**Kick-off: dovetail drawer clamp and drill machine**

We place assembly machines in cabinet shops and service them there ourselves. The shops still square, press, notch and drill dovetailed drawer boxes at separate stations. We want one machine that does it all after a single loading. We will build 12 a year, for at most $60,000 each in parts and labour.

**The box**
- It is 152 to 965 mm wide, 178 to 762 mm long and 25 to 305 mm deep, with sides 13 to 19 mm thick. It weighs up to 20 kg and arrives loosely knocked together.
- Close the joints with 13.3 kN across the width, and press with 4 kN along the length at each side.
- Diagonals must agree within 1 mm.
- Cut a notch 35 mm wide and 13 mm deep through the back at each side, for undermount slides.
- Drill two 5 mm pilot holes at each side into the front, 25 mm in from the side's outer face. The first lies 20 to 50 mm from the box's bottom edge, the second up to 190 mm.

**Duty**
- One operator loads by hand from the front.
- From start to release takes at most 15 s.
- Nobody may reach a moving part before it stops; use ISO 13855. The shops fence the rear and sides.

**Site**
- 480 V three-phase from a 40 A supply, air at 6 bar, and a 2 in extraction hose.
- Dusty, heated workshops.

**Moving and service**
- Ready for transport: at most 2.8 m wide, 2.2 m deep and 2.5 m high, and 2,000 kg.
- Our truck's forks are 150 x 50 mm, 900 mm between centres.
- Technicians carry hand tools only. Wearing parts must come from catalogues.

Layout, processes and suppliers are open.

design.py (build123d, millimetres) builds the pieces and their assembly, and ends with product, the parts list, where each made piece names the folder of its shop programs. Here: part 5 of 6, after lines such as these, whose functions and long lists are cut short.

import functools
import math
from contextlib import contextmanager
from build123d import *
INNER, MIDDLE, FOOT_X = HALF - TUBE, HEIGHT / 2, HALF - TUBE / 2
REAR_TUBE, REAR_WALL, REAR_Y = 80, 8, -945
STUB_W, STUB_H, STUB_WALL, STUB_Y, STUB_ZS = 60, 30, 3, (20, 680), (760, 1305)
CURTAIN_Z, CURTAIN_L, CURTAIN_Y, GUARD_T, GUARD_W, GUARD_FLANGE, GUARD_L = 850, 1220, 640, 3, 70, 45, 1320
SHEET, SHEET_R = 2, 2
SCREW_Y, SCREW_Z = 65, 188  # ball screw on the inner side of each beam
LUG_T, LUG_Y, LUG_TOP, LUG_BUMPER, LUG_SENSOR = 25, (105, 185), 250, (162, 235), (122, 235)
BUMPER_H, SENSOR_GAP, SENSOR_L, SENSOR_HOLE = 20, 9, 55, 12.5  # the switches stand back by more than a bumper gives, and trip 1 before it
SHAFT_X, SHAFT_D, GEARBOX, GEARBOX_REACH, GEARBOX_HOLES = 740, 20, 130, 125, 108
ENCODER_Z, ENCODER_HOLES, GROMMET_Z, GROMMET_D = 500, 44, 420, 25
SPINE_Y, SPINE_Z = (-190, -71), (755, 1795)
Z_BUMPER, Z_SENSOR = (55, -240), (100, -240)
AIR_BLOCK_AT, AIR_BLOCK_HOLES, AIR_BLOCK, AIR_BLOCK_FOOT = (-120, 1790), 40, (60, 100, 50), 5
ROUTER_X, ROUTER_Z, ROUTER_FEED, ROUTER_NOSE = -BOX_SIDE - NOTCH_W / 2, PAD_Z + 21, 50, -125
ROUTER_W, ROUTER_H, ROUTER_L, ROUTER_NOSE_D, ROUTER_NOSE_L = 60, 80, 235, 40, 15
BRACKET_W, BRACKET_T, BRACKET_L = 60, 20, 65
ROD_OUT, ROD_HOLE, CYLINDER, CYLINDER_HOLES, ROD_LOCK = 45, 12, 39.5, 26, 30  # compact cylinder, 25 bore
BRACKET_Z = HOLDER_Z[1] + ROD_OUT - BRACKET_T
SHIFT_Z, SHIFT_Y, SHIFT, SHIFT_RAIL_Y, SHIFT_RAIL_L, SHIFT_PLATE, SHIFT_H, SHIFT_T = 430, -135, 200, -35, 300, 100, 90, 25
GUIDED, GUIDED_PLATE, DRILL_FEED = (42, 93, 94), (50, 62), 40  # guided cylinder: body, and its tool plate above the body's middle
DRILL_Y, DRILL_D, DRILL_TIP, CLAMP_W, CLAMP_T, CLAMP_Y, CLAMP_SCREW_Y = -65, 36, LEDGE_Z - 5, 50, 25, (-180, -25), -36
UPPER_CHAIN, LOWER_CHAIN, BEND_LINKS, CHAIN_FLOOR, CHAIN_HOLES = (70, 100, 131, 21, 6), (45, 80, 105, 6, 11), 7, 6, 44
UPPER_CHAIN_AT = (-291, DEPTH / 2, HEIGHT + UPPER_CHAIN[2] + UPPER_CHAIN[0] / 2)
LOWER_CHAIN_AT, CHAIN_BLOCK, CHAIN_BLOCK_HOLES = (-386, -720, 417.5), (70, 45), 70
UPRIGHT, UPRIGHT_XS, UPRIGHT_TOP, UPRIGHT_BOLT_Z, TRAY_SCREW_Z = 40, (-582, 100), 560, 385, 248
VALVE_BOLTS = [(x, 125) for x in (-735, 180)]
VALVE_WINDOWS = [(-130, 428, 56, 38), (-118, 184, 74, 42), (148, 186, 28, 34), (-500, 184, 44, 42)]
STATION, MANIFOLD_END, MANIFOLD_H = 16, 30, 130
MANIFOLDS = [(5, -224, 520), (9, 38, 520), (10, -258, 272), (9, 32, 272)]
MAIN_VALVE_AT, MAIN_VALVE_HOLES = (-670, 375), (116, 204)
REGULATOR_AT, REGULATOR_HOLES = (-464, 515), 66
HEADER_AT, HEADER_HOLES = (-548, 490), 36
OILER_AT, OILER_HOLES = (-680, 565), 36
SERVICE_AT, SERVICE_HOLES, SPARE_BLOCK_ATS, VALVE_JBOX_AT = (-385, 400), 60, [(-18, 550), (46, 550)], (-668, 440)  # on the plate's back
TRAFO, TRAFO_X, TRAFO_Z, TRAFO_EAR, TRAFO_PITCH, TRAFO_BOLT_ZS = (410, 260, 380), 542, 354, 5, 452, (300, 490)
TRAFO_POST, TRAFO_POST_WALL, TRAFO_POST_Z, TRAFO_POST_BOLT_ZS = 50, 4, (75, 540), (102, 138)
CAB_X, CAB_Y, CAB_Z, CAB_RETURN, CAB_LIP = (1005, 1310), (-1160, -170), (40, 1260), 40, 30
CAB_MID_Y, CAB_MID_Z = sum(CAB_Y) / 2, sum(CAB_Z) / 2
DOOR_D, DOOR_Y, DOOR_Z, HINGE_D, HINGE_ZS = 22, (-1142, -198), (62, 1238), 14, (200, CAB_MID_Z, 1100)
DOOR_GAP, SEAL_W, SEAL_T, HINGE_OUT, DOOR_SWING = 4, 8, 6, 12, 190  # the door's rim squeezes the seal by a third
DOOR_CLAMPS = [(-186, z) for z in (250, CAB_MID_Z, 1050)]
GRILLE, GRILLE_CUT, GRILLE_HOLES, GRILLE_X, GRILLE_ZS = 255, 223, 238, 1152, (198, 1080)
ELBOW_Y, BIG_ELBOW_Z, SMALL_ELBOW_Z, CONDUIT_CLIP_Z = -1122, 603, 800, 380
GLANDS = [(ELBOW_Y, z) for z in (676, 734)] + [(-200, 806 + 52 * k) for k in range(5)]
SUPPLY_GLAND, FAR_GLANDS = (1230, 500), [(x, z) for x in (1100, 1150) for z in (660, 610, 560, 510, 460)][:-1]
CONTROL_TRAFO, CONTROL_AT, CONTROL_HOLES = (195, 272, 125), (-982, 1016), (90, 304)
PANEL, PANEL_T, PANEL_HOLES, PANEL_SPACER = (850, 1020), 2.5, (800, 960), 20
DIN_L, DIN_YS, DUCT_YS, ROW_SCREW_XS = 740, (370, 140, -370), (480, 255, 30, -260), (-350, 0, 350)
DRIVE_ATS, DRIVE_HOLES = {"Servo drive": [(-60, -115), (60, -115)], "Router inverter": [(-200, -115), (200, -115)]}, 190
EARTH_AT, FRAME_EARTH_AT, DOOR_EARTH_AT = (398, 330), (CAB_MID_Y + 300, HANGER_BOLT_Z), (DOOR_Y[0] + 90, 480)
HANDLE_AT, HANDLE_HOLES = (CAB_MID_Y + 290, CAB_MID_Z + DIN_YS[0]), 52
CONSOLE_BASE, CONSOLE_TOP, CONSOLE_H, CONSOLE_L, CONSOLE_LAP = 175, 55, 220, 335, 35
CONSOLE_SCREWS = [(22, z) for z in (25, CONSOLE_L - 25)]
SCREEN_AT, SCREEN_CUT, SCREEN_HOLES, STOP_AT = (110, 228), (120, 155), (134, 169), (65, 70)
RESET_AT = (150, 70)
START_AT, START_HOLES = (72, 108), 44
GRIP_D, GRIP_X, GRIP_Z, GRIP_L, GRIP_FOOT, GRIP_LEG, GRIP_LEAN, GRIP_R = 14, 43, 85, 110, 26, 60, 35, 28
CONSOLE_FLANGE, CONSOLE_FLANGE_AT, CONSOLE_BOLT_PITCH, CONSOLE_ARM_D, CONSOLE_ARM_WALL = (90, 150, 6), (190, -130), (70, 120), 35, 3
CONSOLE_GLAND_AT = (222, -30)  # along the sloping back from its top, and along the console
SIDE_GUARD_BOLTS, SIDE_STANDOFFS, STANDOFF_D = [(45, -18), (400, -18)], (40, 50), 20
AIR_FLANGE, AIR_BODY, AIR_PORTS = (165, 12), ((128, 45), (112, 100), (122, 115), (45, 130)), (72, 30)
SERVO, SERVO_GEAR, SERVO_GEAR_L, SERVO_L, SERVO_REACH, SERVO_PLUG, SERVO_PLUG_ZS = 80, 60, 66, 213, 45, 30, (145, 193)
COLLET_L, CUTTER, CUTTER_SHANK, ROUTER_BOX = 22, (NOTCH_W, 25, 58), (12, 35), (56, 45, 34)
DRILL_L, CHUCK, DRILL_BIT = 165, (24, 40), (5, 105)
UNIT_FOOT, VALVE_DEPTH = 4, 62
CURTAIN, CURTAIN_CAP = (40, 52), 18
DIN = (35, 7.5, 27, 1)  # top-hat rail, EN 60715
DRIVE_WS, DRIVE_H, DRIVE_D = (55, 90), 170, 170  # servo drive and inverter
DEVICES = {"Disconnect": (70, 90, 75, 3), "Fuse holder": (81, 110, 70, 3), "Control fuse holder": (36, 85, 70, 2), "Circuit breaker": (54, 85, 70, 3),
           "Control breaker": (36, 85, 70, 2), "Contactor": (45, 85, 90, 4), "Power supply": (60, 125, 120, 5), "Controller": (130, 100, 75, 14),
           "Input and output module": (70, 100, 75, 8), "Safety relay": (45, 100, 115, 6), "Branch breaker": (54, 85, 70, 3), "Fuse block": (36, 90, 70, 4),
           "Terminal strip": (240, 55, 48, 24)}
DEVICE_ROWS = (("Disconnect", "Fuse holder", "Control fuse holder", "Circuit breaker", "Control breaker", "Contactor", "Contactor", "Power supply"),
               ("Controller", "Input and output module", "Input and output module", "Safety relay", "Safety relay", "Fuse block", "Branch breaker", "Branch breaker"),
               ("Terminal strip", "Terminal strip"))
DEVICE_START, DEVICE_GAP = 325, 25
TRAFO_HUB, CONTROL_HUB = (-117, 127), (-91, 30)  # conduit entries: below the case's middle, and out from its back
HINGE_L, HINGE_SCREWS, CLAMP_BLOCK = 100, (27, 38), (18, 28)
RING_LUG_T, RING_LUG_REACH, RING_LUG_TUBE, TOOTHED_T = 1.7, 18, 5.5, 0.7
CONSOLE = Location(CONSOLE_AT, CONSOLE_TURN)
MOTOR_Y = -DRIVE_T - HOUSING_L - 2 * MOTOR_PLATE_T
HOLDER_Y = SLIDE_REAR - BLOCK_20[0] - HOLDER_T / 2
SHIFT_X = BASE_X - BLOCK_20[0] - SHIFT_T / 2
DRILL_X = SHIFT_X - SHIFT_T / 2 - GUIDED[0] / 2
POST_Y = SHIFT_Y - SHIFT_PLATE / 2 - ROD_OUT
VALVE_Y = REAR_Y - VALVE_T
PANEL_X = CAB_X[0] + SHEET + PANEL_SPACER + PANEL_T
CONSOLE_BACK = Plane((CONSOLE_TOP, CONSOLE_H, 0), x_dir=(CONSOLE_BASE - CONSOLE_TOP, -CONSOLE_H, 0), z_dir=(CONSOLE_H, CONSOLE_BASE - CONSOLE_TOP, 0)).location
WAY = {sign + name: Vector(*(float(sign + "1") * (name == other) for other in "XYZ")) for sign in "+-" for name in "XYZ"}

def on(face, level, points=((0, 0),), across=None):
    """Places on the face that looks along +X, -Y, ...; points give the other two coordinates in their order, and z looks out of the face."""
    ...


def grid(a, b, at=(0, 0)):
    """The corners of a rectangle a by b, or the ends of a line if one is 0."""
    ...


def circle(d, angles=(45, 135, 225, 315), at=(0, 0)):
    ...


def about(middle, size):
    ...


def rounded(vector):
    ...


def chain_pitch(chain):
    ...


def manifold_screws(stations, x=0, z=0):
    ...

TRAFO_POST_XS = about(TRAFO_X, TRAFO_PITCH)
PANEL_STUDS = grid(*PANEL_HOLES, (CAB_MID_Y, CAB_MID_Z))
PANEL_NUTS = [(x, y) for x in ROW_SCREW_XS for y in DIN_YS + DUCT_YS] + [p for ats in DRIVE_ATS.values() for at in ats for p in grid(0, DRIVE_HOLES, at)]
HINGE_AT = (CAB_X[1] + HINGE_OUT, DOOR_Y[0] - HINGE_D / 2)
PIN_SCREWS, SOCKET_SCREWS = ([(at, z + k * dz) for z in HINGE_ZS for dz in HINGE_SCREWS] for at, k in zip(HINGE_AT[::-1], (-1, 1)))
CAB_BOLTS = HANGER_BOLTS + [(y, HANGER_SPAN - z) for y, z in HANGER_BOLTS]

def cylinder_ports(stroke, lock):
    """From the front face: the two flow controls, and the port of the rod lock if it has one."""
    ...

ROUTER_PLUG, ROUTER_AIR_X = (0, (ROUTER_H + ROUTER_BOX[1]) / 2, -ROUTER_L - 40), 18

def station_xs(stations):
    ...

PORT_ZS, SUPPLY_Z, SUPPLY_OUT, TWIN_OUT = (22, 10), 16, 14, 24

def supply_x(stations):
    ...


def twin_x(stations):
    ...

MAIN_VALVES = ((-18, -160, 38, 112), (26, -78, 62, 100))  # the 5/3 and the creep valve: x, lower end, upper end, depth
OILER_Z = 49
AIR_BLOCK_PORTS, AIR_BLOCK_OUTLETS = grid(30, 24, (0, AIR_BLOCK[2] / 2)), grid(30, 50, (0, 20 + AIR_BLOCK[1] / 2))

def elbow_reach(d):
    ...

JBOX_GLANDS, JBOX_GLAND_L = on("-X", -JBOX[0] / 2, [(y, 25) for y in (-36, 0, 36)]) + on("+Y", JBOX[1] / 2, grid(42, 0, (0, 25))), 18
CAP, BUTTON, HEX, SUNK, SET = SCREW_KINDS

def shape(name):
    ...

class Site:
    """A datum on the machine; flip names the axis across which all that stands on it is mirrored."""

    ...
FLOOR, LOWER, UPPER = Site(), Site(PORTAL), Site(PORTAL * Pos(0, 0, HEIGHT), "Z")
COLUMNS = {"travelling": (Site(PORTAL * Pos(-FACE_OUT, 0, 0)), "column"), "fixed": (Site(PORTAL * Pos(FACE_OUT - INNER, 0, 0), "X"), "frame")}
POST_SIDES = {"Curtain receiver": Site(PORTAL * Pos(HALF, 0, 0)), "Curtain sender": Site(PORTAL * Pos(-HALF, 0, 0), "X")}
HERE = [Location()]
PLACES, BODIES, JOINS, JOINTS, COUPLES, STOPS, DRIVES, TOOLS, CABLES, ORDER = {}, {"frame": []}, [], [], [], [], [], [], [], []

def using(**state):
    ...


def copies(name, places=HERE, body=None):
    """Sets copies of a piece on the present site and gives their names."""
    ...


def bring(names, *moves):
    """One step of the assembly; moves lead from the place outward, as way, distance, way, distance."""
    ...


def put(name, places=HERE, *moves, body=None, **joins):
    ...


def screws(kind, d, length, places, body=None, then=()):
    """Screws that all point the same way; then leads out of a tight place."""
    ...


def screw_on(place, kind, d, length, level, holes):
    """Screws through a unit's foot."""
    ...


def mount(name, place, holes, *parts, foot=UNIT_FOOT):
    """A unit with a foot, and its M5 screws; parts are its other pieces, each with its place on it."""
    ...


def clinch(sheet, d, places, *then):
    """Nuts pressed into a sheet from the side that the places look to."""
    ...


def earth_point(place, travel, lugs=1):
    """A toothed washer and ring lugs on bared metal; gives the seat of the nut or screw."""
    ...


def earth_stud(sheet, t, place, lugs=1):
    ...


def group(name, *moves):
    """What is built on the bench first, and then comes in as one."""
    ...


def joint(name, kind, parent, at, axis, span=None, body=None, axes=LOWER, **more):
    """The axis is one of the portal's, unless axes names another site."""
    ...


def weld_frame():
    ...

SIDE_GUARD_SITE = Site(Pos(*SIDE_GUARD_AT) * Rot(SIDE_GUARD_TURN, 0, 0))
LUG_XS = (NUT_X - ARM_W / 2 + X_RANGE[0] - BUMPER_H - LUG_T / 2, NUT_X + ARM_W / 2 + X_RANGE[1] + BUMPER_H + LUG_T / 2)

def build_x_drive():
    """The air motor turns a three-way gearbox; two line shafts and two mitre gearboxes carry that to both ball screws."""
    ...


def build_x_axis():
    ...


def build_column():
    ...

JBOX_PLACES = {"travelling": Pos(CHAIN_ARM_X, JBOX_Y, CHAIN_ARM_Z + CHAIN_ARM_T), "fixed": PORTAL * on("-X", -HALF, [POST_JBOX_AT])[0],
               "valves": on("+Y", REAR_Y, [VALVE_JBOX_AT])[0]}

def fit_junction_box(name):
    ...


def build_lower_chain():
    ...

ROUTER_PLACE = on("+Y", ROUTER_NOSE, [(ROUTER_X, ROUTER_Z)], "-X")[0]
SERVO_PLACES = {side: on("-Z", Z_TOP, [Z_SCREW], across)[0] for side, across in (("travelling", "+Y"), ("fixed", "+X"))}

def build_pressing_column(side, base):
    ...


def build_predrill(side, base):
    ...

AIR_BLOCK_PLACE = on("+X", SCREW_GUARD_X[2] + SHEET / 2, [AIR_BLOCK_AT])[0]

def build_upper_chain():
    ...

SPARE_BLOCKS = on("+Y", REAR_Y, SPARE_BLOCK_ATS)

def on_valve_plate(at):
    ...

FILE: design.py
def build_air_and_transformer():
    with group("valve plate", "-Y", 300):
        put("Valve plate", [Pos(0, VALVE_Y, 0)])
        for stations, *at in MANIFOLDS:
            mount(f"Manifold of {stations}", on_valve_plate(at), manifold_screws(stations), (f"Valve coils of {stations}", Pos()))
        mount("Main valves", on_valve_plate(MAIN_VALVE_AT), grid(*MAIN_VALVE_HOLES), *[("Main valve coil", Pos(x, top, deep)) for x, _, top, deep in MAIN_VALVES],
              ("Return coil", Pos()))
        mount("Regulator", on_valve_plate(REGULATOR_AT), grid(REGULATOR_HOLES, 0), ("Gauge", Pos(0, 0, 62)))
        mount("Air header", on_valve_plate(HEADER_AT), grid(0, HEADER_HOLES))
        mount("Oil injector", on_valve_plate(OILER_AT), grid(0, OILER_HOLES), ("Oil reservoir", on("+Y", 170, [(-6, OILER_Z)])[0]),
              ("Reservoir lid", on("+Y", 256, [(-6, OILER_Z)])[0]))
        mount("Air service unit", on("+Y", REAR_Y, [SERVICE_AT], "-X")[0], grid(SERVICE_HOLES, 0))
        fit_junction_box("valves")
        for place in SPARE_BLOCKS:
            mount("Air block", place, grid(AIR_BLOCK_HOLES, 0), foot=AIR_BLOCK_FOOT)
    screws(HEX, 8, 16, on("-Y", VALVE_Y, VALVE_BOLTS + [(x, UPRIGHT_BOLT_Z) for x in UPRIGHT_XS]))
    face = REAR_Y - TRAFO_POST
    with group("transformer posts", "-Y", 200):
        for name, *moves in (("Transformer post",), ("Post core", "+Z", 500)):
            put(name, [Pos(x, REAR_Y, 0) for x in TRAFO_POST_XS], *moves)
    screws(HEX, 8, 60, on("-Y", face, [(x, z) for x in TRAFO_POST_XS for z in TRAFO_POST_BOLT_ZS]))
    put("Transformer", on("-Y", face, [(TRAFO_X, TRAFO_Z)]), "-Y", 200)
    screws(HEX, 8, 20, on("-Y", face - TRAFO_EAR, [(x, z) for x in TRAFO_POST_XS for z in TRAFO_BOLT_ZS]))


def through_wall(name, d, places, *then):
    """A threaded fitting in sheet, with its lock nut behind."""
    out = Plane(places[0]).z_dir
    put(name, places, out, 60)
    put(f"Lock nut M{d}", [p * Pos(0, 0, -SHEET) * Rot(180, 0, 0) for p in places], -out, 15, *then)


HINGES = [Pos(*HINGE_AT, z) for z in HINGE_ZS]
PANEL_EARTH, FRAME_EARTH, DOOR_EARTH = on("+Z", 0, [EARTH_AT], "+Y")[0], on("+X", CAB_X[0] + SHEET, [FRAME_EARTH_AT])[0], on("-X", CAB_X[1] + DOOR_D - SHEET,
        [DOOR_EARTH_AT], "-Z")[0]
CONTROL_PLACE = on("-X", CAB_X[0], [CONTROL_AT], "-Y")[0]
PANEL_SITE = Site(on("+X", PANEL_X, [(CAB_MID_Y, CAB_MID_Z)])[0])


def device_places():
    """Name and centre of each device on the back panel."""
    for row, y in zip(DEVICE_ROWS, DIN_YS):
        x = DEVICE_START
        for name in row:
            yield name, (x - DEVICES[name][0] / 2, y)
            x -= DEVICES[name][0] + DEVICE_GAP


def build_cabinet():
    (back, front), (near, far) = CAB_X, CAB_Y
    with group("cabinet", "+X", 300):
        shell, caps = put("Cabinet shell"), []
        put("Panel stud", on("+X", back, PANEL_STUDS), "-X", 50, press=shell)
        clinch(shell, 5, on("-X", front - SHEET, DOOR_CLAMPS), "-Y", 100, "+X", 100)
        for face, y, z in zip(("+Y", "-Y"), (near + SHEET, far - SHEET), GRILLE_ZS):
            clinch(shell, 4, on(face, y, grid(GRILLE_HOLES, GRILLE_HOLES, (GRILLE_X, z))), face, 100, "+X", 400)
        for site in (Site(Pos(0, 0, CAB_Z[0])), Site(Pos(0, 0, CAB_Z[1]), "Z")):
            with using(site=site):
                caps += put("Cabinet cap", HERE, "-Z", 60, weld=shell)
        put("Door seal", [Pos(front, 0, 0)], "+X", 40, glue=shell + caps)
        put("Hinge pin half", HINGES, "+X", 40)
        screws(BUTTON, 4, 8, on("-X", front - SHEET, PIN_SCREWS), then=("+Y", 100, "+X", 100))
        through_wall("Gland M20", 20, on("-X", back, GLANDS[:2]), "+Y", 100, "+X", 400)
        through_wall("Black gland M20", 20, on("-X", back, GLANDS[2:]), "-Y", 100, "+X", 400)
        through_wall("Black gland M20", 20, on("+Y", far, FAR_GLANDS), "-Y", 100, "+X", 400)
        through_wall("Gland M32", 32, on("+Y", far, [SUPPLY_GLAND]), "-Y", 100, "+X", 400)
        through_wall("Conduit elbow M20", 20, on("-X", back, [(ELBOW_Y, SMALL_ELBOW_Z)]), "+Y", 100, "+X", 400)
        through_wall("Conduit elbow M32", 32, on("-X", back, [(ELBOW_Y, BIG_ELBOW_Z)], "-Y"), "+Y", 100, "+X", 400)
        put("Conduit clip", on("-X", back, [(ELBOW_Y, CONDUIT_CLIP_Z)], "-Y"), "-X", 40)
        put("Nut M6", on("+X", back + SHEET, [(ELBOW_Y, CONDUIT_CLIP_Z)]), "+X", 20, "+Y", 100, "+X", 400)
        put("Control transformer", [CONTROL_PLACE], "-X", 100)
        screw_on(CONTROL_PLACE, HEX, 8, 16, UNIT_FOOT, grid(*CONTROL_HOLES))
        put("Nut M8", on("+X", back + SHEET, grid(*CONTROL_HOLES, CONTROL_AT)), "+X", 400)
        put("Conduit elbow M20", [CONTROL_PLACE * p for p in on("+X", CONTROL_TRAFO[0] / 2, [CONTROL_HUB], "-Z")], "-Y", 100)
    screws(HEX, 10, 12, on("+X", back + SHEET, CAB_BOLTS))
    screws(CAP, 6, 12, earth_point(FRAME_EARTH, 400), then=("+X", 400))
    put("Panel spacer", on("+X", back + SHEET, PANEL_STUDS), "+X", 400)
    with using(site=PANEL_SITE):
        with group("back panel", "+Z", 400):
            panel = put("Back panel")
            clinch(panel, 5, on("-Z", -PANEL_T, PANEL_NUTS))
            earth_stud(panel, PANEL_T, PANEL_EARTH, 2)
            rails = dict(zip(DIN_YS, put("Top-hat rail", [Pos(0, y, 0) for y in DIN_YS], "+Z", 40)))
            put("Wiring duct", [Pos(0, y, 0) for y in DUCT_YS], "+Z", 40)
            for level, ys in ((DIN[3], DIN_YS), (2, DUCT_YS)):
                screws(BUTTON, 5, 8, on("+Z", level, [(x, y) for x in ROW_SCREW_XS for y in ys]))
            for name, (x, y) in device_places():
                put(name, [Pos(x, y, 0)], "+Z", 40, snap=[rails[y]])
            for name, ats in DRIVE_ATS.items():
                for at in ats:
                    mount(name, Pos(*at), grid(0, DRIVE_HOLES))
        put("Nut M6", on("+Z", 0, grid(*PANEL_HOLES)), "+Z", 400)
    for name, place in (("Filter fan", on("-Y", near, [(GRILLE_X, GRILLE_ZS[0])])[0]), ("Exhaust grille", on("+Y", far, [(GRILLE_X, GRILLE_ZS[1])], "-X")[0])):
        put(name, [place], Plane(place).z_dir, 120)
        screw_on(place, BUTTON, 4, 10, UNIT_FOOT, grid(GRILLE_HOLES, GRILLE_HOLES))


def hang_door():
    front, clamps = CAB_X[1], [f"door clamp {k + 1}" for k in range(len(DOOR_CLAMPS))]
    with using(body="door"):
        with group("door", "+Z", 22, "+X", 100):
            door = put("Cabinet door", [Pos(front, 0, 0)])
            clinch(door, 4, on("-X", front + DOOR_D - SHEET, grid(0, HANDLE_HOLES, HANDLE_AT)))
            earth_stud(door, SHEET, DOOR_EARTH)
            put("Hinge socket half", HINGES, "-Y", 40)
            screws(BUTTON, 4, 8, on("+Y", DOOR_Y[0] + SHEET, SOCKET_SCREWS), then=("-X", 50))
        handle = on("+X", front + DOOR_D, [HANDLE_AT])
        put("Disconnect handle", handle, "+X", 50)
        screw_on(handle[0], BUTTON, 4, 10, UNIT_FOOT, grid(0, HANDLE_HOLES))
    for name, at in zip(clamps, DOOR_CLAMPS):
        pair = put("Door clamp", on("+X", front, [at]), "+X", 50, body=name) + screws(BUTTON, 5, 35, on("+X", front + CLAMP_BLOCK[1], [at]))
        joint(name, "hinge", "frame", (front, *at), "+X", axes=FLOOR, holds_by=pair)
    joint("door", "hinge", "frame", (*HINGE_AT, CAB_MID_Z), "-Z", (0, DOOR_SWING), axes=FLOOR, after=dict.fromkeys(clamps, 90), holds_by="hand")

def build_console():
    bolts = grid(*CONSOLE_BOLT_PITCH, CONSOLE_FLANGE_AT)
    with using(site=Site(CONSOLE)):
        with group("console", -Plane(CONSOLE_BACK).z_dir, 20, FLOOR_UP, 400):
            shell = put("Console shell")
            clinch(shell, 6, [CONSOLE_BACK * p for p in on("-Z", -SHEET, bolts)], "-X", 200)
            for face, y in (("+Y", SHEET), ("-Y", CONSOLE_H - SHEET)):
                clinch(shell, 4, on(face, y, CONSOLE_SCREWS), "-X", 60)
            for side, face, z in (("left", "-Z", -SHEET), ("right", "+Z", CONSOLE_L + SHEET)):
                start = on(face, z, [START_AT])
                with group(f"{side} console end", face, 40):
                    end = put("Console end", [Pos(0, 0, min(z, CONSOLE_L))], weld=shell)
                    clinch(end, 4, [start[0] * p for p in on("-Z", -SHEET, grid(START_HOLES, 0))])
                put("Start button", start, face, 50)
                screw_on(start[0], BUTTON, 4, 10, UNIT_FOOT, grid(START_HOLES, 0))
            put("Console handle", on("+Y", CONSOLE_H, [(GRIP_X, GRIP_Z)], "+Z"), "+Y", 40)
            screws(BUTTON, 6, 12, on("-Y", CONSOLE_H - SHEET, grid(0, GRIP_L, (GRIP_X, GRIP_Z))))
            through_wall("Gland M20", 20, [CONSOLE_BACK * Pos(*CONSOLE_GLAND_AT)], "-X", 250)
        screws(HEX, 6, 12, [CONSOLE_BACK * p for p in on("+Z", CONSOLE_FLANGE[2], bolts)])
        with group("console panel", "-X", 55):
            clinch(put("Console panel"), 4, on("+X", SHEET, grid(*SCREEN_HOLES, SCREEN_AT)), "+X", 40)
            screen, button = on("-X", 0, [SCREEN_AT]), on("-X", 0, [STOP_AT])
            put("Touch screen", screen, "-X", 60)
            screw_on(screen[0], BUTTON, 4, 10, UNIT_FOOT, grid(*SCREEN_HOLES))
            bring(copies("Stop button collar", button) + copies("Stop button head", button), "-X", 70)
            put("Reset button", on("-X", 0, [RESET_AT]), "-X", 70)
            put("Lock nut M22", on("+X", SHEET, [STOP_AT, RESET_AT]), "+X", 70)
        for face, y in (("-Y", -SHEET), ("+Y", CONSOLE_H + SHEET)):
            screws(BUTTON, 4, 8, on(face, y, CONSOLE_SCREWS))


FLOOR_UP = Plane(CONSOLE).to_local_coords(CONSOLE.position + WAY["+Z"])


def fit_guards():
    with using(site=SIDE_GUARD_SITE):
        put("Side guard", HERE, "-X", 100)
        screws(BUTTON, 8, 12, on("-X", -SHEET, SIDE_GUARD_BOLTS))
    for name, site in POST_SIDES.items():
        with using(site=site):
            mount(name, on("-X", -GUARD_T, [(CURTAIN_Y, CURTAIN_Z)])[0], grid(0, CURTAIN_L + 70))
    fit_junction_box("fixed")


def lay_out():
    weld_frame()
    with using(site=LOWER):
        build_x_drive()
        build_x_axis()
        with using(body="column"):
            build_column()
    build_lower_chain()
    for side, (site, base) in COLUMNS.items():
        with using(site=site, body=base):
            build_pressing_column(side, base)
            build_predrill(side, base)
    with using(site=LOWER):
        build_upper_chain()
    build_console()
    build_air_and_transformer()
    build_cabinet()
    hang_door()
    fit_guards()


def placed(name):
    return [place * shape(name) for place in PLACES[name]]


def both(part, value):
    return {f"{side} {part}": value for side in COLUMNS}


# ---------------------------------------------------------------- cables and air lines
ORANGE, LIGHT, DARK, LEMON, PINK, CORD = "#c8743a rubber", "#a9a9ad rubber", "#2b2b2d rubber", "#d9bd32 rubber", "#b8606e rubber", "#dcdce0 rubber"
EARTH = "#7fae3c rubber"
TUBE_COLOURS = ("#3f7d55 plastic", "#3f7d55 plastic", "#d9c040 plastic", "#d9c040 plastic", "#8a4a55 plastic", "#d58a4a plastic", "#c9c9c4 plastic")
TUBE_D, DRILL_TUBE_D = 6, 10
RING = [(0, 0)] + circle(21, range(0, 360, 60)) + circle(36, (30, 150, 210, 330))  # places in a tied bundle
PLATE_SITE = Site(on_valve_plate((0, 0)))


def way(site, body, *points):
    return [(body, site.point(p)) for p in points]


def headings(route):
    steps = [b[1] - a[1] for a, b in zip(route, route[1:])]
    return [(a + b).normalized() for a, b in zip(steps[:1] + steps, steps + steps[-1:])]


def strand(route, k, spread=1):
    """The k-th cable of a bundle that follows the route."""
    side, moved = Vector(0.3, 1, 0.2), []
    for (body, point), ahead in zip(route, headings(route)):
        side = (side - ahead * side.dot(ahead)).normalized()
        moved.append((body, point + (side * RING[k][0] + ahead.cross(side) * RING[k][1]) * spread))
    return moved


def cable(d, finish, *routes):
    route = [point for part in routes for point in part]
    CABLES.append({"d": d, "finish": finish, "through": [[body, rounded(point), rounded(ahead)] for (body, point), ahead in zip(route, headings(route))]})


def terminal(name, copy=0, edge=-1, pole=0):
    """From a device's upper (1) or lower (-1) terminals into the nearest duct, in the back panel's coordinates."""
    if name in DRIVE_ATS:
        x, y, front = DRIVE_ATS[name][copy][0] - 10, DRIVE_ATS[name][copy][1] + pole, DRIVE_D + 12
        return [(x, y, front), (x, y, front + 15), (x + 10, y + 45, front + 50), (x + 25, DUCT_YS[2] + 10, front - 10), (x + 35, DUCT_YS[2], 90)]
    (x, y), (_, h, deep, _) = [at for device, at in device_places() if device == name][copy], DEVICES[name]
    end, level = y + edge * h / 2, min(40, deep - 22)
    duct = min(DUCT_YS, key=lambda at: abs(at - end - edge * 50))
    return [(x + pole, end, level), (x + pole, end + edge * 15, level + 5), (x + pole + 5, (end + edge * 15 + duct) / 2, 78), (x + pole + 25, duct, 72)]


def in_duct(start, toward):
    """From a terminal along its duct, toward a place across the panel."""
    x, y, _ = start[-1]
    k = 1 if toward > x else -1
    run = [(at, y, 30) for at in (x + 50 * k, toward - 80 * k, toward - 35 * k)]
    return way(PANEL_SITE, "frame", *start, *(run if abs(toward - x) > 160 else []))


def wire(d, finish, a, b):
    """Between two devices; from duct to duct it runs round their near ends."""
    if a[-1][1] == b[-1][1]:
        cable(d, finish, in_duct(a, b[-1][0]), way(PANEL_SITE, "frame", *b[::-1]))
    else:
        k = 1 if b[-1][1] > a[-1][1] else -1
        cable(d, finish, in_duct(a, -410), way(PANEL_SITE, "frame", (-400, a[-1][1] + 40 * k, 40), (-400, b[-1][1] - 40 * k, 40)), in_duct(b, -410)[::-1])


def to_wall(start, at, length=27):
    """From a terminal out through a fitting in the cabinet's back."""
    k = 1 if at[0] > CAB_MID_Y else -1
    inside = way(FLOOR, "frame", (CAB_X[0] + 75, at[0] - 25 * k, at[1]), (CAB_X[0] + 25, *at), (CAB_X[0] - length, *at))
    return in_duct(start, 410 * k) + inside


def to_far_wall(start, at):
    x, z = at
    return in_duct(start, 410) + way(FLOOR, "frame", (x, CAB_Y[1] - 45, z), (x, CAB_Y[1] - 15, z), (x, CAB_Y[1] + 30, z))


def lug_end(place, k=0):
    """Where the wire leaves the k-th ring lug of an earth point."""
    return [(place * Rot(0, 0, 180 * k) * Pos(RING_LUG_REACH + out, 0, TOOTHED_T + k * RING_LUG_T + RING_LUG_TUBE / 2 + out / 4)).position for out in (0, 8)]


def from_box(name, gland):
    """Out of a junction box, by one of its glands."""
    return way(FLOOR, "column" if name == "travelling" else "frame",
               *[(JBOX_PLACES[name] * JBOX_GLANDS[gland] * Pos(0, 0, JBOX_GLAND_L + out)).position for out in (0, 14)])


def from_far_wall(start, k):
    """From a terminal through the k-th gland of the far wall, and on behind the drive post."""
    x, z = FAR_GLANDS[k]
    out = 85 + (x - FAR_GLANDS[0][0]) / 3
    return to_far_wall(start, FAR_GLANDS[k]) + way(FLOOR, "frame", (x, CAB_Y[1] + 55, z), (x - 30, CAB_Y[1] + out, z), (980, CAB_Y[1] + out, z - 10))


def wire_cabinet():
    """Mains power enters each device at its upper terminals and leaves at its lower ones."""
    top, module = terminal("Disconnect", edge=1)[:2], "Input and output module"
    x, z = SUPPLY_GLAND
    cable(20, DARK, way(PANEL_SITE, "frame", *top, (305, 452, 105), (385, 440, 165), (410, 200, 200)),
          way(FLOOR, "frame", (x, CAB_Y[1] - 85, z + 70), (x, CAB_Y[1] - 15, z), (x, CAB_Y[1] + 35, z), (x, CAB_Y[1] + 160, z - 130), (x, CAB_Y[1] + 200, 130),
              (x, CAB_Y[1] + 340, 10), (x, CAB_Y[1] + 600, 10)))
    for d, finish, source, loads in ((8, DARK, ("Disconnect", 0), (("Fuse holder", 0), ("Control fuse holder", 0))),
                                     (6, DARK, ("Circuit breaker", 0), (("Contactor", 0),)),
                                     (6, DARK, ("Contactor", 0), (("Contactor", 1),)), (6, DARK, ("Contactor", 1), (("Branch breaker", 0), ("Branch breaker", 1))),
                                     (5, DARK, ("Control breaker", 0), (("Power supply", 0),)),
                                     (5, PINK, ("Power supply", 0), (("Fuse block", 0),))):
        for k, load in enumerate(loads):
            wire(d, finish, terminal(*source, pole=-8 * k), terminal(*load, 1))
    for k, load in enumerate((("Controller", 0), ("Safety relay", 0), ("Safety relay", 1), ("Terminal strip", 1))):
        wire(4, PINK, terminal("Fuse block", pole=9 * k - 14), terminal(*load, 1))
    for d, finish, a, b in ((4, LIGHT, terminal("Controller"), terminal(module, 0, pole=20)), (4, LIGHT, terminal(module, 0, pole=-20), terminal(module, 1)),
                            (4, PINK, terminal("Safety relay", 0, pole=-15), terminal("Safety relay", 1, pole=18)),
                            (4, PINK, terminal("Safety relay", 1, 1, 12), terminal(module, 1, 1, -25)),
                            # the multicores to the junction boxes and to the console start on the terminal strips
                            (4, PINK, terminal("Safety relay", 1, pole=-16), terminal("Terminal strip", 0, 1, -100)),
                            (4, LIGHT, terminal(module, 1, pole=-20), terminal("Terminal strip", 0, 1, -85)),
                            (4, EARTH, terminal("Control breaker", 0, 1, 12), terminal("Terminal strip", 0, 1, 80)),
                            (4, LEMON, terminal("Safety relay", 1, 1, -12), terminal("Terminal strip", 1, 1, -45)),
                            (5, LEMON, terminal(module, 0, 1, -20), terminal("Terminal strip", 0, 1, -40)),
                            (4, LEMON, terminal("Safety relay", 0), terminal("Terminal strip", 1, 1, -60)),
                            (4, LIGHT, terminal("Controller", pole=20), terminal("Terminal strip", 1, 1, -80))):
        wire(d, finish, a, b)
    for k in (0, 1):
        for n, name in enumerate(DRIVE_ATS):
            wire(6, DARK, terminal("Branch breaker", k, pole=16 * n - 8), terminal(name, k, pole=-65))
            wire(4, PINK, terminal("Safety relay", 1, pole=4 * (2 * n + k) - 11), terminal(name, k, pole=65))
            wire(4, LIGHT, terminal("Controller", pole=-20 - 20 * k - 10 * n), terminal(name, k, pole=50))
        wire(4, PINK, terminal("Terminal strip", 1, 1, 20 + 10 * k), terminal("Servo drive", k, pole=-50))
        wire(4, PINK, terminal("Safety relay", 0, 1, -10 - 7 * k), terminal("Contactor", k, pole=-19))
    big_x, small_x, (hub_y, hub_z) = CAB_X[0] - elbow_reach(32), CAB_X[0] - elbow_reach(20), (REAR_Y - TRAFO_POST - TRAFO_HUB[1], TRAFO_Z + TRAFO_HUB[0])
    hub_x, inlet_x, inlet_y, inlet_z = TRAFO_X + TRAFO[0] / 2 + 30, CAB_X[0] - CONTROL_HUB[1], CONTROL_AT[0] - CONTROL_TRAFO[0] / 2, CONTROL_AT[1] + CONTROL_HUB[0]
    big = [(big_x, ELBOW_Y, BIG_ELBOW_Z - 45), (big_x, ELBOW_Y, CONDUIT_CLIP_Z + 30), (big_x, ELBOW_Y, CONDUIT_CLIP_Z - 25), (big_x - 45, hub_y, hub_z + 35),
           (hub_x + 60, hub_y, hub_z), (hub_x, hub_y, hub_z)]
    small = [(small_x, ELBOW_Y, SMALL_ELBOW_Z + 30), (inlet_x, inlet_y - elbow_reach(20), inlet_z - 30)]
    for d, conduit in ((32, big), (18, small)):
        cable(d, "#4a4b4d rubber", way(FLOOR, "frame", *conduit))
    for k, heavy, light in ((1, terminal("Fuse holder"), terminal("Control fuse holder")),
                            (-1, terminal("Circuit breaker", edge=1), terminal("Control breaker", edge=1))):
        to_big = [(big_x + 5, ELBOW_Y, BIG_ELBOW_Z - 5), *big]
        to_small = [(small_x + 3, ELBOW_Y, SMALL_ELBOW_Z + 3), *small, (inlet_x, inlet_y - 23, inlet_z - 3), (inlet_x, inlet_y - 8, inlet_z),
                    (inlet_x, inlet_y + 14, inlet_z)]
        cable(9, DARK, to_wall(heavy, (ELBOW_Y + 5 * k, BIG_ELBOW_Z), 15), way(FLOOR, "frame", *[(x, y + 5 * k, z) for x, y, z in to_big]))
        cable(5, DARK, to_wall(light, (ELBOW_Y + 2.5 * k, SMALL_ELBOW_Z), 10), way(FLOOR, "frame", *[(x + 2 * k, y + 2 * k, z) for x, y, z in to_small]))
    cable(5, EARTH, to_wall(terminal("Terminal strip", 0, 1, 90), (ELBOW_Y, BIG_ELBOW_Z + 7), 15),
          way(FLOOR, "frame", *[(x - 7, y, z + 7) for x, y, z in to_big[:-1]], (hub_x, hub_y, hub_z + 7)))  # to the star point
    cable(5, DARK, in_duct(terminal("Control breaker", pole=-10), -410),
          way(FLOOR, "frame", (PANEL_X + 45, CAB_Y[0] + 80, 760), (GRILLE_X - 30, CAB_Y[0] + 70, 360), (GRILLE_X, CAB_Y[0] + 60, GRILLE_ZS[0] + 85)))
    x, y = EARTH_AT
    cable(5, EARTH, way(PANEL_SITE, "frame", *top, (335, 440, 50), (x - 5, y + 70, 25), *lug_end(PANEL_EARTH)[::-1]))
    cable(5, EARTH, way(PANEL_SITE, "frame", *lug_end(PANEL_EARTH, 1), (x, y - 70, 14), (x, -250, 14), (365, -310, 30), *terminal("Terminal strip", 0, 1, 100)[1::-1]))
    cable(5, EARTH, way(PANEL_SITE, "frame", *terminal("Terminal strip", 0, pole=100)[:2], (345, -480, 35)),
          way(FLOOR, "frame", (CAB_X[0] + 25, FRAME_EARTH_AT[0] + 55, FRAME_EARTH_AT[1] + 10), *lug_end(FRAME_EARTH)[::-1]))
    y, z = DOOR_EARTH_AT
    cable(5, EARTH, way(PANEL_SITE, "frame", *terminal("Terminal strip", 1, pole=-100)[:2], (-220, -430, 110)),
          way(FLOOR, "frame", (1200, y + 60, z - 90), (1255, y + 10, z - 40)),
          way(FLOOR, "door", (1285, y + 5, z - 135), (1315, y, z - 85), *lug_end(DOOR_EARTH)[::-1]))


DRILL_PORT = None  # the dual-flow fitting; any other port is a station and its outlet, A (0) or B (1)


def manifold_port(index, port):
    """The mouth of a push-in fitting, in the valve plate's coordinates."""
    stations, x, z = MANIFOLDS[index]
    across, out, level = (twin_x(stations), TWIN_OUT, SUPPLY_Z) if port is DRILL_PORT else (station_xs(stations)[port[0]], 9, PORT_ZS[port[1]])
    return x + across, z - MANIFOLD_H / 2 - out, level


def valve_ports(both_ways, one_way=()):
    """Both outlets of some stations, then outlet A of others."""
    return [(station, k) for station in both_ways for k in (0, 1)] + [(station, 0) for station in one_way]


def through_window(index, port, window, k):
    """A tube from its valve, down in a loop, and through the k-th place of a window in the plate."""
    (x, y, z), (wx, wy, *_) = manifold_port(index, port), VALVE_WINDOWS[window]
    shift, across = ((10, 4), (math.copysign(17, x - wx), 4), (0, 2))[window]
    wx, wy = wx + shift + 8 * (k % across - (across - 1) / 2), wy + 9 * (k // across - 0.5)
    low = min(y, wy) - 45 - 4 * k
    return way(PLATE_SITE, "frame", (x, y, z), (x, y - 12, z), ((x + wx) / 2, low, z + 12 + k), (wx, wy - 25, 28), (wx, wy, 2), (wx, wy, -25))


def slide_loop(side, base):
    """From the top of a pressing column in an open loop to its slide, with slack for the whole travel."""
    site = COLUMNS[side][0]
    x, low = (175, 1450) if side == "travelling" else (235, 1540)
    return way(site, base, (x, -285, 1860), (x, -295, 1760)) + way(site, f"{side} slide", (212, -305, low + 100), (140, -320, low), (58, -335, low + 50),
                                                                   (27, -340, 1670), (25, -340, 1770), (-12, -350, 1830), (-45, -375, 1790))


def wire_slide(side, base, feeds):
    """feeds: the routes on which servo power, encoder, router, sensor cord and four air tubes reach the column's top."""
    site, slide, carriage, loop = COLUMNS[side][0], f"{side} slide", f"{side} router feed", slide_loop(side, base)
    for (d, finish), route, z in zip(((9, ORANGE), (7, LIGHT)), feeds, SERVO_PLUG_ZS):
        cable(d, finish, route, way(site, base, *[(SERVO_PLACES[side] * Pos(SERVO_PLUG / 2 + out, -(SERVO + SERVO_PLUG) / 2, -z)).position for out in (35, 12, 0)]))
    x, y, z = (ROUTER_PLACE * Pos(*ROUTER_PLUG)).position
    cable(9, LIGHT, feeds[2], strand(loop, 2),
          way(site, carriage, (-20, -400, 1690), (15, -395, 1560), (22, -400, 1400), (18, -432, 1335), (0, -465, 1400), (x + 8, y - 48, z - 14), (x, y - 12, z), (x, y, z),
              (x, y + 40, z), (x, y + 60, z - ROUTER_BOX[1] / 2)))  # through the plug to the terminals on the motor
    cable(7, LEMON if side == "travelling" else PINK, feeds[3], strand(loop, 0),
          way(site, slide, (ROUTER_X - 33, -340, 1765), (ROUTER_X - CYLINDER / 2 - 3, HOLDER_Y - 5, 1755)))
    port_y = HOLDER_Y - CYLINDER / 2 - 16
    for k, back in enumerate(cylinder_ports(ROUTER_FEED, ROD_LOCK)):
        level = BRACKET_Z + BRACKET_T + back
        cable(TUBE_D, (LEMON, DARK, LEMON)[k], feeds[4 + k], strand(loop, 4 + k)[:-1 - k % 2],
              way(site, slide, (ROUTER_X + (-5, 20, 8)[k], port_y - 45, level + 30), (ROUTER_X, port_y - 12, level), (ROUTER_X, port_y, level)))
    x, y, z = ROUTER_X - ROUTER_AIR_X, ROUTER_NOSE - ROUTER_L + ROUTER_BOX[2] / 2, ROUTER_Z + ROUTER_H / 2 + ROUTER_BOX[1] + 6
    cable(TUBE_D, ORANGE, feeds[7], strand(loop, 1), way(site, carriage, (x, -392, 1690), (x, y - 8, z + 60), (x, y, z + 15), (x, y, z)))  # sealing air
    coil = [(79 + a, -275 - 2 * k, 1685 + b) for k, (a, b) in enumerate(circle(46, (0, -90, -180, -270, -360)))]
    cable(4, LEMON, way(site, slide, (ROUTER_X + CYLINDER / 2, HOLDER_Y, 1785), (40, -280, 1795), (95, -272, 1750), *coil, (85, -285, 1635), (30, -290, 1665),
                        (ROUTER_X + CYLINDER / 2, HOLDER_Y, 1735)))


def home_switch_lead(side, base):
    top = SPINE_Z[1] - BUMPER_H + SENSOR_GAP + SENSOR_L
    return way(COLUMNS[side][0], base, (110, -190, top + 30), (Z_SENSOR[0], Z_SENSOR[1] + 10, top + 25), (*Z_SENSOR, top))


def pipe_predrill(side, base, feeds):
    """feeds: the routes of five air tubes and of both cylinders' switch cords, which end behind the predrill."""
    site, carriage, port_x, guided_x = COLUMNS[side][0], f"{side} drill shift", SHIFT_X + CYLINDER / 2 + 16, DRILL_X - GUIDED[0] / 2 - 12
    for k, back in enumerate(cylinder_ports(SHIFT, 0)):
        y = POST_Y - back
        cable(TUBE_D, TUBE_COLOURS[k], feeds[k], way(site, base, (port_x + 40, y + (-35, 35)[k], SHIFT_Z + 10), (port_x + 12, y - 1, SHIFT_Z), (port_x, y, SHIFT_Z)))
    for k, z in enumerate(about(SHIFT_Z, 56)):
        cable(TUBE_D, TUBE_COLOURS[2 + k], feeds[2 + k], way(site, base, (-35, -350, z + 90)),
              way(site, carriage, (-50, -420, z - 30), (-62, -310, z - 90), (guided_x - 10, SHIFT_Y - 45, z - 15), (guided_x - 8, SHIFT_Y - 4, z), (guided_x, SHIFT_Y, z)))
    inlet = DRILL_TIP - DRILL_BIT[1] - DRILL_L - 12
    cable(DRILL_TUBE_D, TUBE_COLOURS[4], feeds[4], way(site, base, (-27, -375, 490)),
          way(site, f"{side} drill feed", (-32, -430, 350), (-32, -290, 290), (DRILL_X, DRILL_Y - 45, inlet - 50), (DRILL_X, DRILL_Y, inlet - 12), (DRILL_X, DRILL_Y, inlet)))
    cable(5, LEMON, feeds[5], way(site, base, (SHIFT_X, POST_Y - 135, SHIFT_Z + 70), (SHIFT_X, POST_Y - 150, SHIFT_Z + CYLINDER / 2)))
    cable(5, LEMON, feeds[6], way(site, base, (-30, -340, 560)),
          way(site, carriage, (-42, -410, 430), (-48, -310, 365), (DRILL_X - 8, SHIFT_Y - 80, SHIFT_Z - 5), (DRILL_X, SHIFT_Y - GUIDED[1] / 2, SHIFT_Z)))


def chain_route(site, chain, at):
    """Through a cable chain, from its fixed end to its moving end."""
    (x, y, z), radius, pitch = at, chain[2], chain_pitch(chain)
    return (way(site, "frame", (x + chain[3] * pitch + 5, y, z - radius), (x + chain[3] * pitch - 30, y, z - radius), (x + 60, y, z - radius), (x, y, z - radius))
            + way(site, "frame", (x - 0.7 * radius, y, z - 0.7 * radius)) + way(site, "column", (x - radius, y, z), (x - 0.7 * radius, y, z + 0.7 * radius),
                    (x, y, z + radius), (x + 60, y, z + radius), (x + chain[4] * pitch - 30, y, z + radius), (x + chain[4] * pitch + 5, y, z + radius)))


def wire_travelling_column():
    site = COLUMNS["travelling"][0]
    trunk = (way(LOWER, "frame", (918, -40, 1140), (920, -34, 1290), (925, -32, 1490), (962, -15, 1640), (1030, 45, 1725), (1015, 95, 1762))
             + chain_route(LOWER, UPPER_CHAIN, UPPER_CHAIN_AT))
    arch = way(site, "column", (190, 90, 2075), (275, 25, 2170), (325, -60, 2125), (245, -185, 1985), (185, -255, 1920))
    over_servo = way(site, "column", (195, 70, 2085), (175, -5, 2105), (120, -60, 2060))
    starts = (terminal("Servo drive", 1, pole=-35), terminal("Servo drive", 1, pole=15), terminal("Router inverter", 1, pole=-35), terminal("Input and output module", 0, 1))
    leads = [to_wall(start, at) + way(FLOOR, "frame", (935 - 6 * k, at[0] + 5, at[1] + 25)) + strand(trunk + (over_servo if k < 2 else arch), k)
             for k, (start, at) in enumerate(zip(starts, GLANDS[:2:-1]))]
    behind = (way(FLOOR, "frame", (-85, -872, 420), (150, -835, 390), (520, -560, 280))
              + way(LOWER, "frame", (745, -200, 290), (695, -150, 471), (760, -185, 610), (790, -220, 745), (860, -215, 805), (890, -100, 950)))
    for k, (port, inlet, outlet) in enumerate(zip(valve_ports([8], (6, 4)), AIR_BLOCK_PORTS, AIR_BLOCK_OUTLETS)):
        down = [AIR_BLOCK_PLACE * Pos(inlet[0], 32 + AIR_BLOCK[1] + rise, inlet[1]) for rise in (40, 0)]
        cable(TUBE_D, TUBE_COLOURS[k], through_window(1, port, 0, k), strand(behind + trunk, 7 + k),
              way(site, "column", (215, 85, 2050 + 6 * k), (300, 20, 2105 + 12 * k), (340 + 8 * k, -50, 2075 + 12 * k), *(p.position for p in down)))
        out = [(AIR_BLOCK_PLACE * Pos(*outlet, AIR_BLOCK[2] + 12 + step)).position for step in (0, 15)]
        leads.append(way(site, "column", *out, (322 + 7 * k, -185, 1885 + 8 * k), (255, -255, 1905 + 8 * k)))
    wire_slide("travelling", "column", leads)
    low = (way(FLOOR, "frame", (-70, -925, 230), (-10, -920, 310), (60, -830, 335), (20, -740, 318)) + chain_route(FLOOR, LOWER_CHAIN, LOWER_CHAIN_AT)
           + way(FLOOR, "column", (172, -690, 515), (130, -648, 505), (40, -635, 545), (5, -600, 615), (5, -480, 635), (25, -420, 625)))
    cord = (to_wall(terminal("Terminal strip", 0, 1, 40), GLANDS[2]) + way(FLOOR, "frame", (940, -215, 815))
            + strand(behind[:-1], 1)[::-1][:-2] + way(FLOOR, "frame", (200, -760, 345), (60, -725, 320)))
    wire(5, LEMON, terminal("Input and output module", 1, 1), terminal("Terminal strip", 0, 1, 60))
    cable(8, DARK, cord, strand(low, 6, 0.8)[4:-3], way(FLOOR, "column", (0, -640, 605)), from_box("travelling", 0)[::-1])
    tubes = [through_window(3, port, 1, k) + strand(low, k, 0.8) + way(site, "column", (70 - 20 * max(0, k - 1), -340, 580))
             for k, port in enumerate(valve_ports((2, 3)) + [DRILL_PORT])]
    cords = [from_box("travelling", gland) + way(FLOOR, "column", (60, -455, 640 + 8 * k)) + way(site, "column", (45, -330, 590 + 8 * k)) for k, gland in enumerate((3, 4))]
    pipe_predrill("travelling", "column", tubes + cords)
    up = way(LOWER, "column", (-5, -290, 620), (20, -200, 690), (45, -110, 740), (95, -50, 850), (100, -45, 1700), (70, -50, 1800), (30, -135, 1860))
    cable(5, LEMON, from_box("travelling", 1), way(FLOOR, "column", (5, -555, 640), (5, -480, 630)), up, home_switch_lead("travelling", "column"))


def to_fixed_post(start, k):
    """The k-th of the cables that run unbroken from the cabinet, behind the lower beam, to the fixed side."""
    return from_far_wall(start, 5 + k) + strand(way(FLOOR, "frame", (925, -95, 300), (850, -105, 195), (760, -100, 170), (620, -70, 108), (450, -65, 105), (-450, -65, 105),
                                                    (-680, -65, 110), (-780, -75, 180), (-900, -85, 200), (-965, -95, 300)), k)


def wire_fixed_column():
    site, runs = COLUMNS["fixed"][0], []
    for k, (start, at, reach) in enumerate(((terminal("Terminal strip", 0, 1, -55), GLANDS[1], 885), (terminal("Terminal strip", 1, 1, -70), GLANDS[0], 913))):
        runs.append(to_wall(start, at) + way(FLOOR, "frame", (reach + 20, at[0], at[1] - 25), (reach, at[0] + 5, at[1] - 80), (960, at[0] + 26 + 12 * k, 530),
                                             (965, at[0] + 26 + 12 * k, 370), (880, at[0] + 50 + 12 * k, 235),
                                             (815, -900, 185 + 14 * k), (720, -845, 175 + 14 * k), (600, -845, 175 + 14 * k), (-580, -845, 175 + 14 * k),
                                             (-700, -845, 175 + 14 * k)))
    cable(10, LIGHT, runs[0], way(FLOOR, "frame", (-785, -650, 200), (-860, -300, 230), (-960, -30, 400)), from_box("fixed", 4)[::-1])
    hank = [(x, y, 12 + 2.5 * k) for k, (x, y) in enumerate(circle(200, range(180, -811, -90), (-680, -640)))]  # the length that reaches the front bracket
    gland = CONSOLE * CONSOLE_BACK * Pos(*CONSOLE_GLAND_AT)
    inside = way(Site(CONSOLE), "frame", (75, 75, 110), (36, SCREEN_AT[0], SCREEN_AT[1] - 50))
    cable(10, LIGHT, runs[1], way(FLOOR, "frame", (-770, -790, 110), *hank, (-775, -700, 130), (-800, -670, 190), (-870, -670, 190),
                                   (-950, -720, 225), (-955, -800, 335), (-997, -885, 470), (-988, -915, 600)),
          way(Site(gland), "frame", (5, 0, 52), (0, 0, 27), (0, 0, -20)), inside)
    screen_y, screen_z = SCREEN_AT
    for finish, *lead in ((LEMON, (36, screen_y - 20, screen_z - 50), (70, 80, 150), (75, *STOP_AT), (47, *STOP_AT)),
                          (LEMON, (36, screen_y + 35, screen_z - 50), (62, 145, 135), (68, *RESET_AT), (47, *RESET_AT)),
                          (DARK, (36, screen_y + 20, screen_z - 50), (68, 120, 130), (*START_AT, 50), (*START_AT, 32 - SHEET)),
                          (DARK, (36, screen_y, screen_z + 30), (62, 108, 265), (*START_AT, CONSOLE_L - 45), (*START_AT, CONSOLE_L + SHEET - 32))):
        cable(5, finish, way(Site(CONSOLE), "frame", *lead))
    trunk = way(site, "frame", (218, -42, 800), (215, -40, 1700), (225, -45, 1830))
    over = way(site, "frame", (240, -120, 1885), (240, -215, 1895))
    behind = way(FLOOR, "frame", (-170, -870, 205), (-330, -760, 215), (-620, -520, 290))
    starts = (terminal("Servo drive", 0, pole=-35), terminal("Servo drive", 0, pole=15), terminal("Router inverter", 0, pole=-35))
    leads = [to_fixed_post(start, k) for k, start in enumerate(starts)] + [from_box("fixed", 1) + way(site, "frame", (220, -25, 700))]
    leads += [through_window(2, port, 1, 5 + k) + strand(behind, 5 + k) + way(FLOOR, "frame", (-800, -330 - 8 * k, 400), (-950 - 8 * k, -190, 560))
              for k, port in enumerate(valve_ports([9], (8, 7)))]
    wire_slide("fixed", "frame", [lead + strand(trunk + (over if k > 1 else []), k) for k, lead in enumerate(leads)])
    cable(5, LEMON, from_box("fixed", 0), strand(trunk, 8), way(site, "frame", (150, -50, 1850), (100, -90, 1855)), home_switch_lead("fixed", "frame"))
    tubes = [through_window(2, port, 1, k) + strand(behind, k) + way(site, "frame", *([(20, -500 + 10 * k, 340)] if k < 2 else [(-60, -440, 440 + 15 * k)]))
             for k, port in enumerate(valve_ports((3, 5)) + [DRILL_PORT])]
    cords = [from_box("fixed", gland) + way(site, "frame", (215, -40, 520 + 10 * k), (90, -260, 520 + 10 * k)) for k, gland in enumerate((3, 2))]
    pipe_predrill("fixed", "frame", tubes + cords)


def wire_sensors():
    def through_plate(dx, dz):
        x, z = SHAFT_X + dx, GROMMET_Z + dz
        return way(LOWER, "frame", (x - 25, 40, z + 5), (x, 16, z), (x, 4, z), (x, -14, z), (x, -26, z), (x + 70, -65, z + 30))

    cable(6, DARK, way(LOWER, "frame", (SHAFT_X - 42, SCREW_Y, ENCODER_Z), (SHAFT_X - 70, 60, ENCODER_Z - 25), (SHAFT_X - 62, 50, GROMMET_Z + 25)), through_plate(2.8, 0),
          from_far_wall(terminal("Controller", pole=40), 0)[::-1])
    y, z = LUG_SENSOR
    ends = [x + k * (LUG_T / 2 + BUMPER_H - SENSOR_GAP - SENSOR_L) for x, k in zip(LUG_XS, (1, -1))]
    leads = ([(ends[0], y, z), (ends[0] - 25, y + 15, z - 10), (ends[0] - 25, 180, 170), (ends[0] + 10, 192, 140), (ends[0] + 60, 192, 140), (450, 192, 140),
              (500, 190, 140), (590, 145, 150)], [(ends[1], y, z), (ends[1] + 30, y + 8, z), (540, 142, z - 5), (600, 142, 210)])
    for k, lead in enumerate(leads):
        cable(4, LEMON, way(LOWER, "frame", *lead, (655, 140 - 8 * k, 230), (660, 90 - 8 * k, 350)), through_plate(-2.8, 4.2 * k - 2.1),
              from_far_wall(terminal("Input and output module", 0, 1, 15 + 10 * k), 1)[::-1])
    x, foot, under = -GUARD_T - CURTAIN[1] / 2, CURTAIN_Z - CURTAIN_L / 2, STUB_ZS[0] - STUB_H / 2 - 5
    tail = [(x, CURTAIN_Y, foot), (x, CURTAIN_Y, foot - 45), (-8, CURTAIN_Y, foot - 72), (14, CURTAIN_Y + 10, foot - 40), (14, CURTAIN_Y + 20, foot + 40),
            (14, CURTAIN_Y + 20, under - 60), (20, CURTAIN_Y - 30, under), (20, CURTAIN_Y - 90, under), (20, 270, under), (20, 215, under), (14, 170, under - 50),
            (14, 165, 560), (25, 130, 420)]  # up behind the guard, and back under the stub
    cable(6, DARK, way(POST_SIDES["Curtain receiver"], "frame", *tail), from_far_wall(terminal("Safety relay", 1, pole=9), 2)[::-1])
    cable(6, DARK, way(POST_SIDES["Curtain sender"], "frame", *tail), to_fixed_post(terminal("Terminal strip", 1, 1, 60), 3)[::-1])

def pipe_valve_plate():
    def front(*points):
        return way(PLATE_SITE, "frame", *points)

    (vx, vy), (hx, hy), (sx, sy) = MAIN_VALVE_AT, HEADER_AT, SERVICE_AT
    tail_x = vx - MAIN_VALVE_HOLES[0] / 2 - 41
    for k, (y, port) in enumerate(((vy + 30, -1), (vy - 50, 1))):  # to both ports of the air motor
        depth, motor = 32 + 18 * k, (SHAFT_X + port * AIR_PORTS[1], MOTOR_Y - AIR_PORTS[0])
        cable(16, "#22252e rubber", front((tail_x, y, 28), (tail_x - 28 + 5 * k, y - 45, depth), (-785, 200, depth), (-707, 105, depth), (-584, 66, depth),
                                          (-368, 84, depth), (-113, 86, depth), (145, 96, depth), (240 + 18 * k, 175, depth - 10)),
              way(FLOOR, "frame", (255 + 18 * k, -890, 225), (420, -650, 200 + 18 * k)),
              way(LOWER, "frame", (700 + 20 * k, -230, 250), (650 + 70 * k, -200, 500), (635 + 105 * k, -225, 650), (motor[0] - 8, motor[1], 745), (*motor, MIDDLE - 75),
                  (*motor, MIDDLE - 56)))
    cable(18, LIGHT, front((vx + 26, vy - 114, 34), (vx + 22, 170, 55), (-595, 105, 75), (-510, 135, 65), (-490, 240, 45), (hx + 25, hy - 160, 35),
                           (hx + 25, hy - 140, 35)))
    cable(16, LIGHT, front((hx - 8, hy - 140, 35), (hx - 8, 300, 30), (-562, 200, 22), (-615, 150, 22), (-675, 180, 28), (vx - 18, vy - 140, 32), (vx - 18, vy - 114, 32)))
    cable(18, "#4a4a3c rubber", front((REGULATOR_AT[0] + 40, REGULATOR_AT[1] + 16, 35), (-385, 520, 35), (-365, 450, 30), (-320, 385, 25), (-215, 380, 45),
                                      (-156, 415, 36), (-147, 428, 5), (-147, 428, -15), (-190, 445, -52), (sx + 85, sy + 48, -42)))
    cable(19, DARK, front((sx - 85, sy + 48, -42), (sx - 150, sy + 20, -60), (sx - 170, sy - 50, -120)),
          way(FLOOR, "frame", (-680, -800, 340), (-760, -700, 260), (-740, -500, 100), (-700, -250, 12), (-700, -120, 10)))
    plugs = [(x - stations * STATION / 2 - MANIFOLD_END / 2 - 26, z - 58, 28) for stations, x, z in MANIFOLDS]
    bus = to_far_wall(terminal("Controller", pole=55), FAR_GLANDS[3]) + way(FLOOR, "frame", (1060, -100, 480), (950, -160, 400), (800, -420, 260), (300, -800, 215),
            (-60, -915, 215))
    cable(8, LIGHT, bus, front((-95, 200, -14), (-95, 200, 6), (-92, 188, 34), plugs[3]))
    for a, b, *middle in ((3, 1, (-125, 190, 45), (-135, 300, 50), (-105, 410, 35)), (1, 0, (-110, 400, 45), (-220, 365, 50), (-305, 415, 35)),
                          (0, 2, (-320, 400, 45), (-420, 320, 40), (-425, 190, 35), (-390, 170, 30))):
        cable(8, LIGHT, front(plugs[a], *middle, plugs[b]))
    coils = [[(vx + x - 19, vy + top + 23, deep - 20), (vx + x - 60, vy + top + 45, deep), (-797, 426, 55), (-845, 325, 50)] for x, _, top, deep in MAIN_VALVES]
    x, low, _, deep = MAIN_VALVES[0]
    coils.append([(vx + x - 17, vy + low + 40, deep - 25), (vx + x - 60, vy + low + 40, deep - 25), (-825, 280, 60)])
    for k, lead in enumerate(coils):
        cable(5, CORD, front(*lead, (-825, 310, 5), (-795, 370, -28)), from_box("valves", k)[::-1])
    cable(10, DARK, to_far_wall(terminal("Terminal strip", 0, 1, -112), FAR_GLANDS[4]),
          way(FLOOR, "frame", (1060, -100, 440), (950, -160, 388), (800, -420, 250), (300, -800, 205), (-60, -915, 203)),
          front((-215, 240, -22), (-400, 290, -25), (-510, 315, -45), (-560, 320, -64), (-605, 320, -64), (-642, 325, -40)), from_box("valves", 4)[::-1])
    cable(6, DARK, from_box("valves", 3),  # to the dump valve
          front((-680, 330, -60), (-640, 380, -85), (-560, 540, -75), (-440, 585, -50), (sx + 55, sy + 165, -44), (sx + 63, sy + 125, -44)))
    for k, y in enumerate((66, 92, 118)):  # oil lines into the air header
        cable(3, CORD, front((OILER_AT[0] + 50, OILER_AT[1] + y, OILER_Z), (-590, OILER_AT[1] + y - 15, 45), (-545 + 6 * k, 610, 40), (hx + 25, hy + 75, 35),
                             (hx + 25, hy + 57, 35)))
    drops = ([(-140, 340, 50), (-128, 250, 62), (-145, 150, 78), (-230, 112, 80)], [(165, 365, 35), (238, 250, 45), (190, 135, 62), (0, 110, 72)], [(-215, 125, 60)],
             [(70, 122, 55)])
    for index, ((stations, x, z), drop) in enumerate(zip(MANIFOLDS, drops)):  # air from the header to each manifold
        feed = (hx + 84 + 10 * (index % 2), hy - 110, 30 + 10 * (index // 2))
        end = (x + supply_x(stations), z - MANIFOLD_H / 2 - SUPPLY_OUT, SUPPLY_Z)
        cable(10, DARK, front(end, (end[0] + 3, end[1] - 35, 28), *drop, (-400, 120 + 5 * index, 75), (feed[0], 260, feed[2] + 25),
                              (feed[0] + 4, feed[1] - 30, feed[2] + 4), feed))
    for place, (index, first, window, taken), behind in zip(SPARE_BLOCKS, ((0, 0, 0, 4), (3, 5, 2, 0)),
                                                            ([(-85, 392, -30)], [(152, 260, -25), (152, 315, -48), (100, 342, -70)])):
        for k, (x, z) in enumerate(AIR_BLOCK_PORTS):
            ends = [(place * Pos(x, 32 + AIR_BLOCK[1] + out, z)).position for out in (22, 0)]
            cable(TUBE_D, TUBE_COLOURS[(2 * k + index) % 7], through_window(index, (first + k, 0), window, taken + k),
                  strand(front(*behind, (place.position.X - 15, 372, -35)), k + 1, 0.6), way(FLOOR, "frame", *ends))


def lay_cables():
    wire_cabinet()
    wire_travelling_column()
    wire_fixed_column()
    wire_sensors()
    pipe_valve_plate()


if __name__ == "__main__":
    lay_out()
    lay_cables()
    assembly = Compound(children=[
        *placed("Foot"),  # Foot
        *placed("Lower beam"),  # Lower beam
        *placed("Drive post"),  # Drive post
        *placed("Fixed post"),  # Fixed post
        *placed("Upper beam"),  # Upper beam
        *placed("Post cap"),  # Post cap
        *placed("Fork pocket"),  # Fork pocket
        *placed("Rear tube"),  # Rear tube
        *placed("Brace leg"),  # Brace leg
        *placed("Brace arm"),  # Brace arm
        *placed("Cross tube"),  # Cross tube
        *placed("Valve upright"),  # Valve upright
        *placed("Rail pad"),  # Rail pad
        *placed("Support pad"),  # Support pad
        *placed("Cover tab"),  # Cover tab
        *placed("Stop lug"),  # Stop lug
        *placed("Curtain stub"),  # Curtain stub
        *placed("Curtain guard"),  # Curtain guard
        *placed("Clinch nut M5"),  # Clinch nut M5
        *placed("Console bracket"),  # Console bracket
        *placed("Console flange"),  # Console flange
        *placed("Tube pad"),  # Tube pad
        *placed("Cabinet tube"),  # Cabinet tube
        *placed("Cabinet hanger"),  # Cabinet hanger
        *placed("Short guard standoff"),  # Short guard standoff
        *placed("Long guard standoff"),  # Long guard standoff
        *placed("Console arm"),  # Console arm
        *placed("Levelling nut"),  # Levelling nut
        *placed("Hex bolt M24x80"),  # Hex bolt M24x80
        *placed("Drive plate"),  # Drive plate
        *placed("Grommet"),  # Grommet
        *placed("Three-way gearbox"),  # Three-way gearbox
        *placed("Three-way input shaft"),  # Three-way input shaft
        *placed("Three-way output shaft"),  # Three-way output shaft
        *placed("Hex bolt M10x25"),  # Hex bolt M10x25
        *placed("X coupling"),  # X coupling
        *placed("Motor housing"),  # Motor housing
        *placed("Housing floor"),  # Housing floor
        *placed("Motor plate"),  # Motor plate
        *placed("Cap screw M8x170"),  # Cap screw M8x170
        *placed("Air motor"),  # Air motor
        *placed("Air motor rotor"),  # Air motor rotor
        *placed("Air motor output shaft"),  # Air motor output shaft
        *placed("Cap screw M8x25"),  # Cap screw M8x25
        *placed("Set screw M6x12"),  # Set screw M6x12
        *placed("Bearing riser"),  # Bearing riser
        *placed("Line shaft"),  # Line shaft
        *placed("Pillow block"),  # Pillow block
        *placed("Pillow block ring"),  # Pillow block ring
        *placed("Encoder"),  # Encoder
        *placed("Encoder hub"),  # Encoder hub
        *placed("X key"),  # X key
        *placed("Hex bolt M10x55"),  # Hex bolt M10x55
        *placed("Cap screw M5x20"),  # Cap screw M5x20
        *placed("Mitre gear shaft"),  # Mitre gear shaft
        *placed("Mitre gearbox"),  # Mitre gearbox
        *placed("Set screw M6x6"),  # Set screw M6x6
        *placed("Screw coupling"),  # Screw coupling
        *placed("Phase coupling"),  # Phase coupling
        *placed("Hex bolt M10x20"),  # Hex bolt M10x20
        *placed("Rail bed"),  # Rail bed
        *placed("Support bed"),  # Support bed
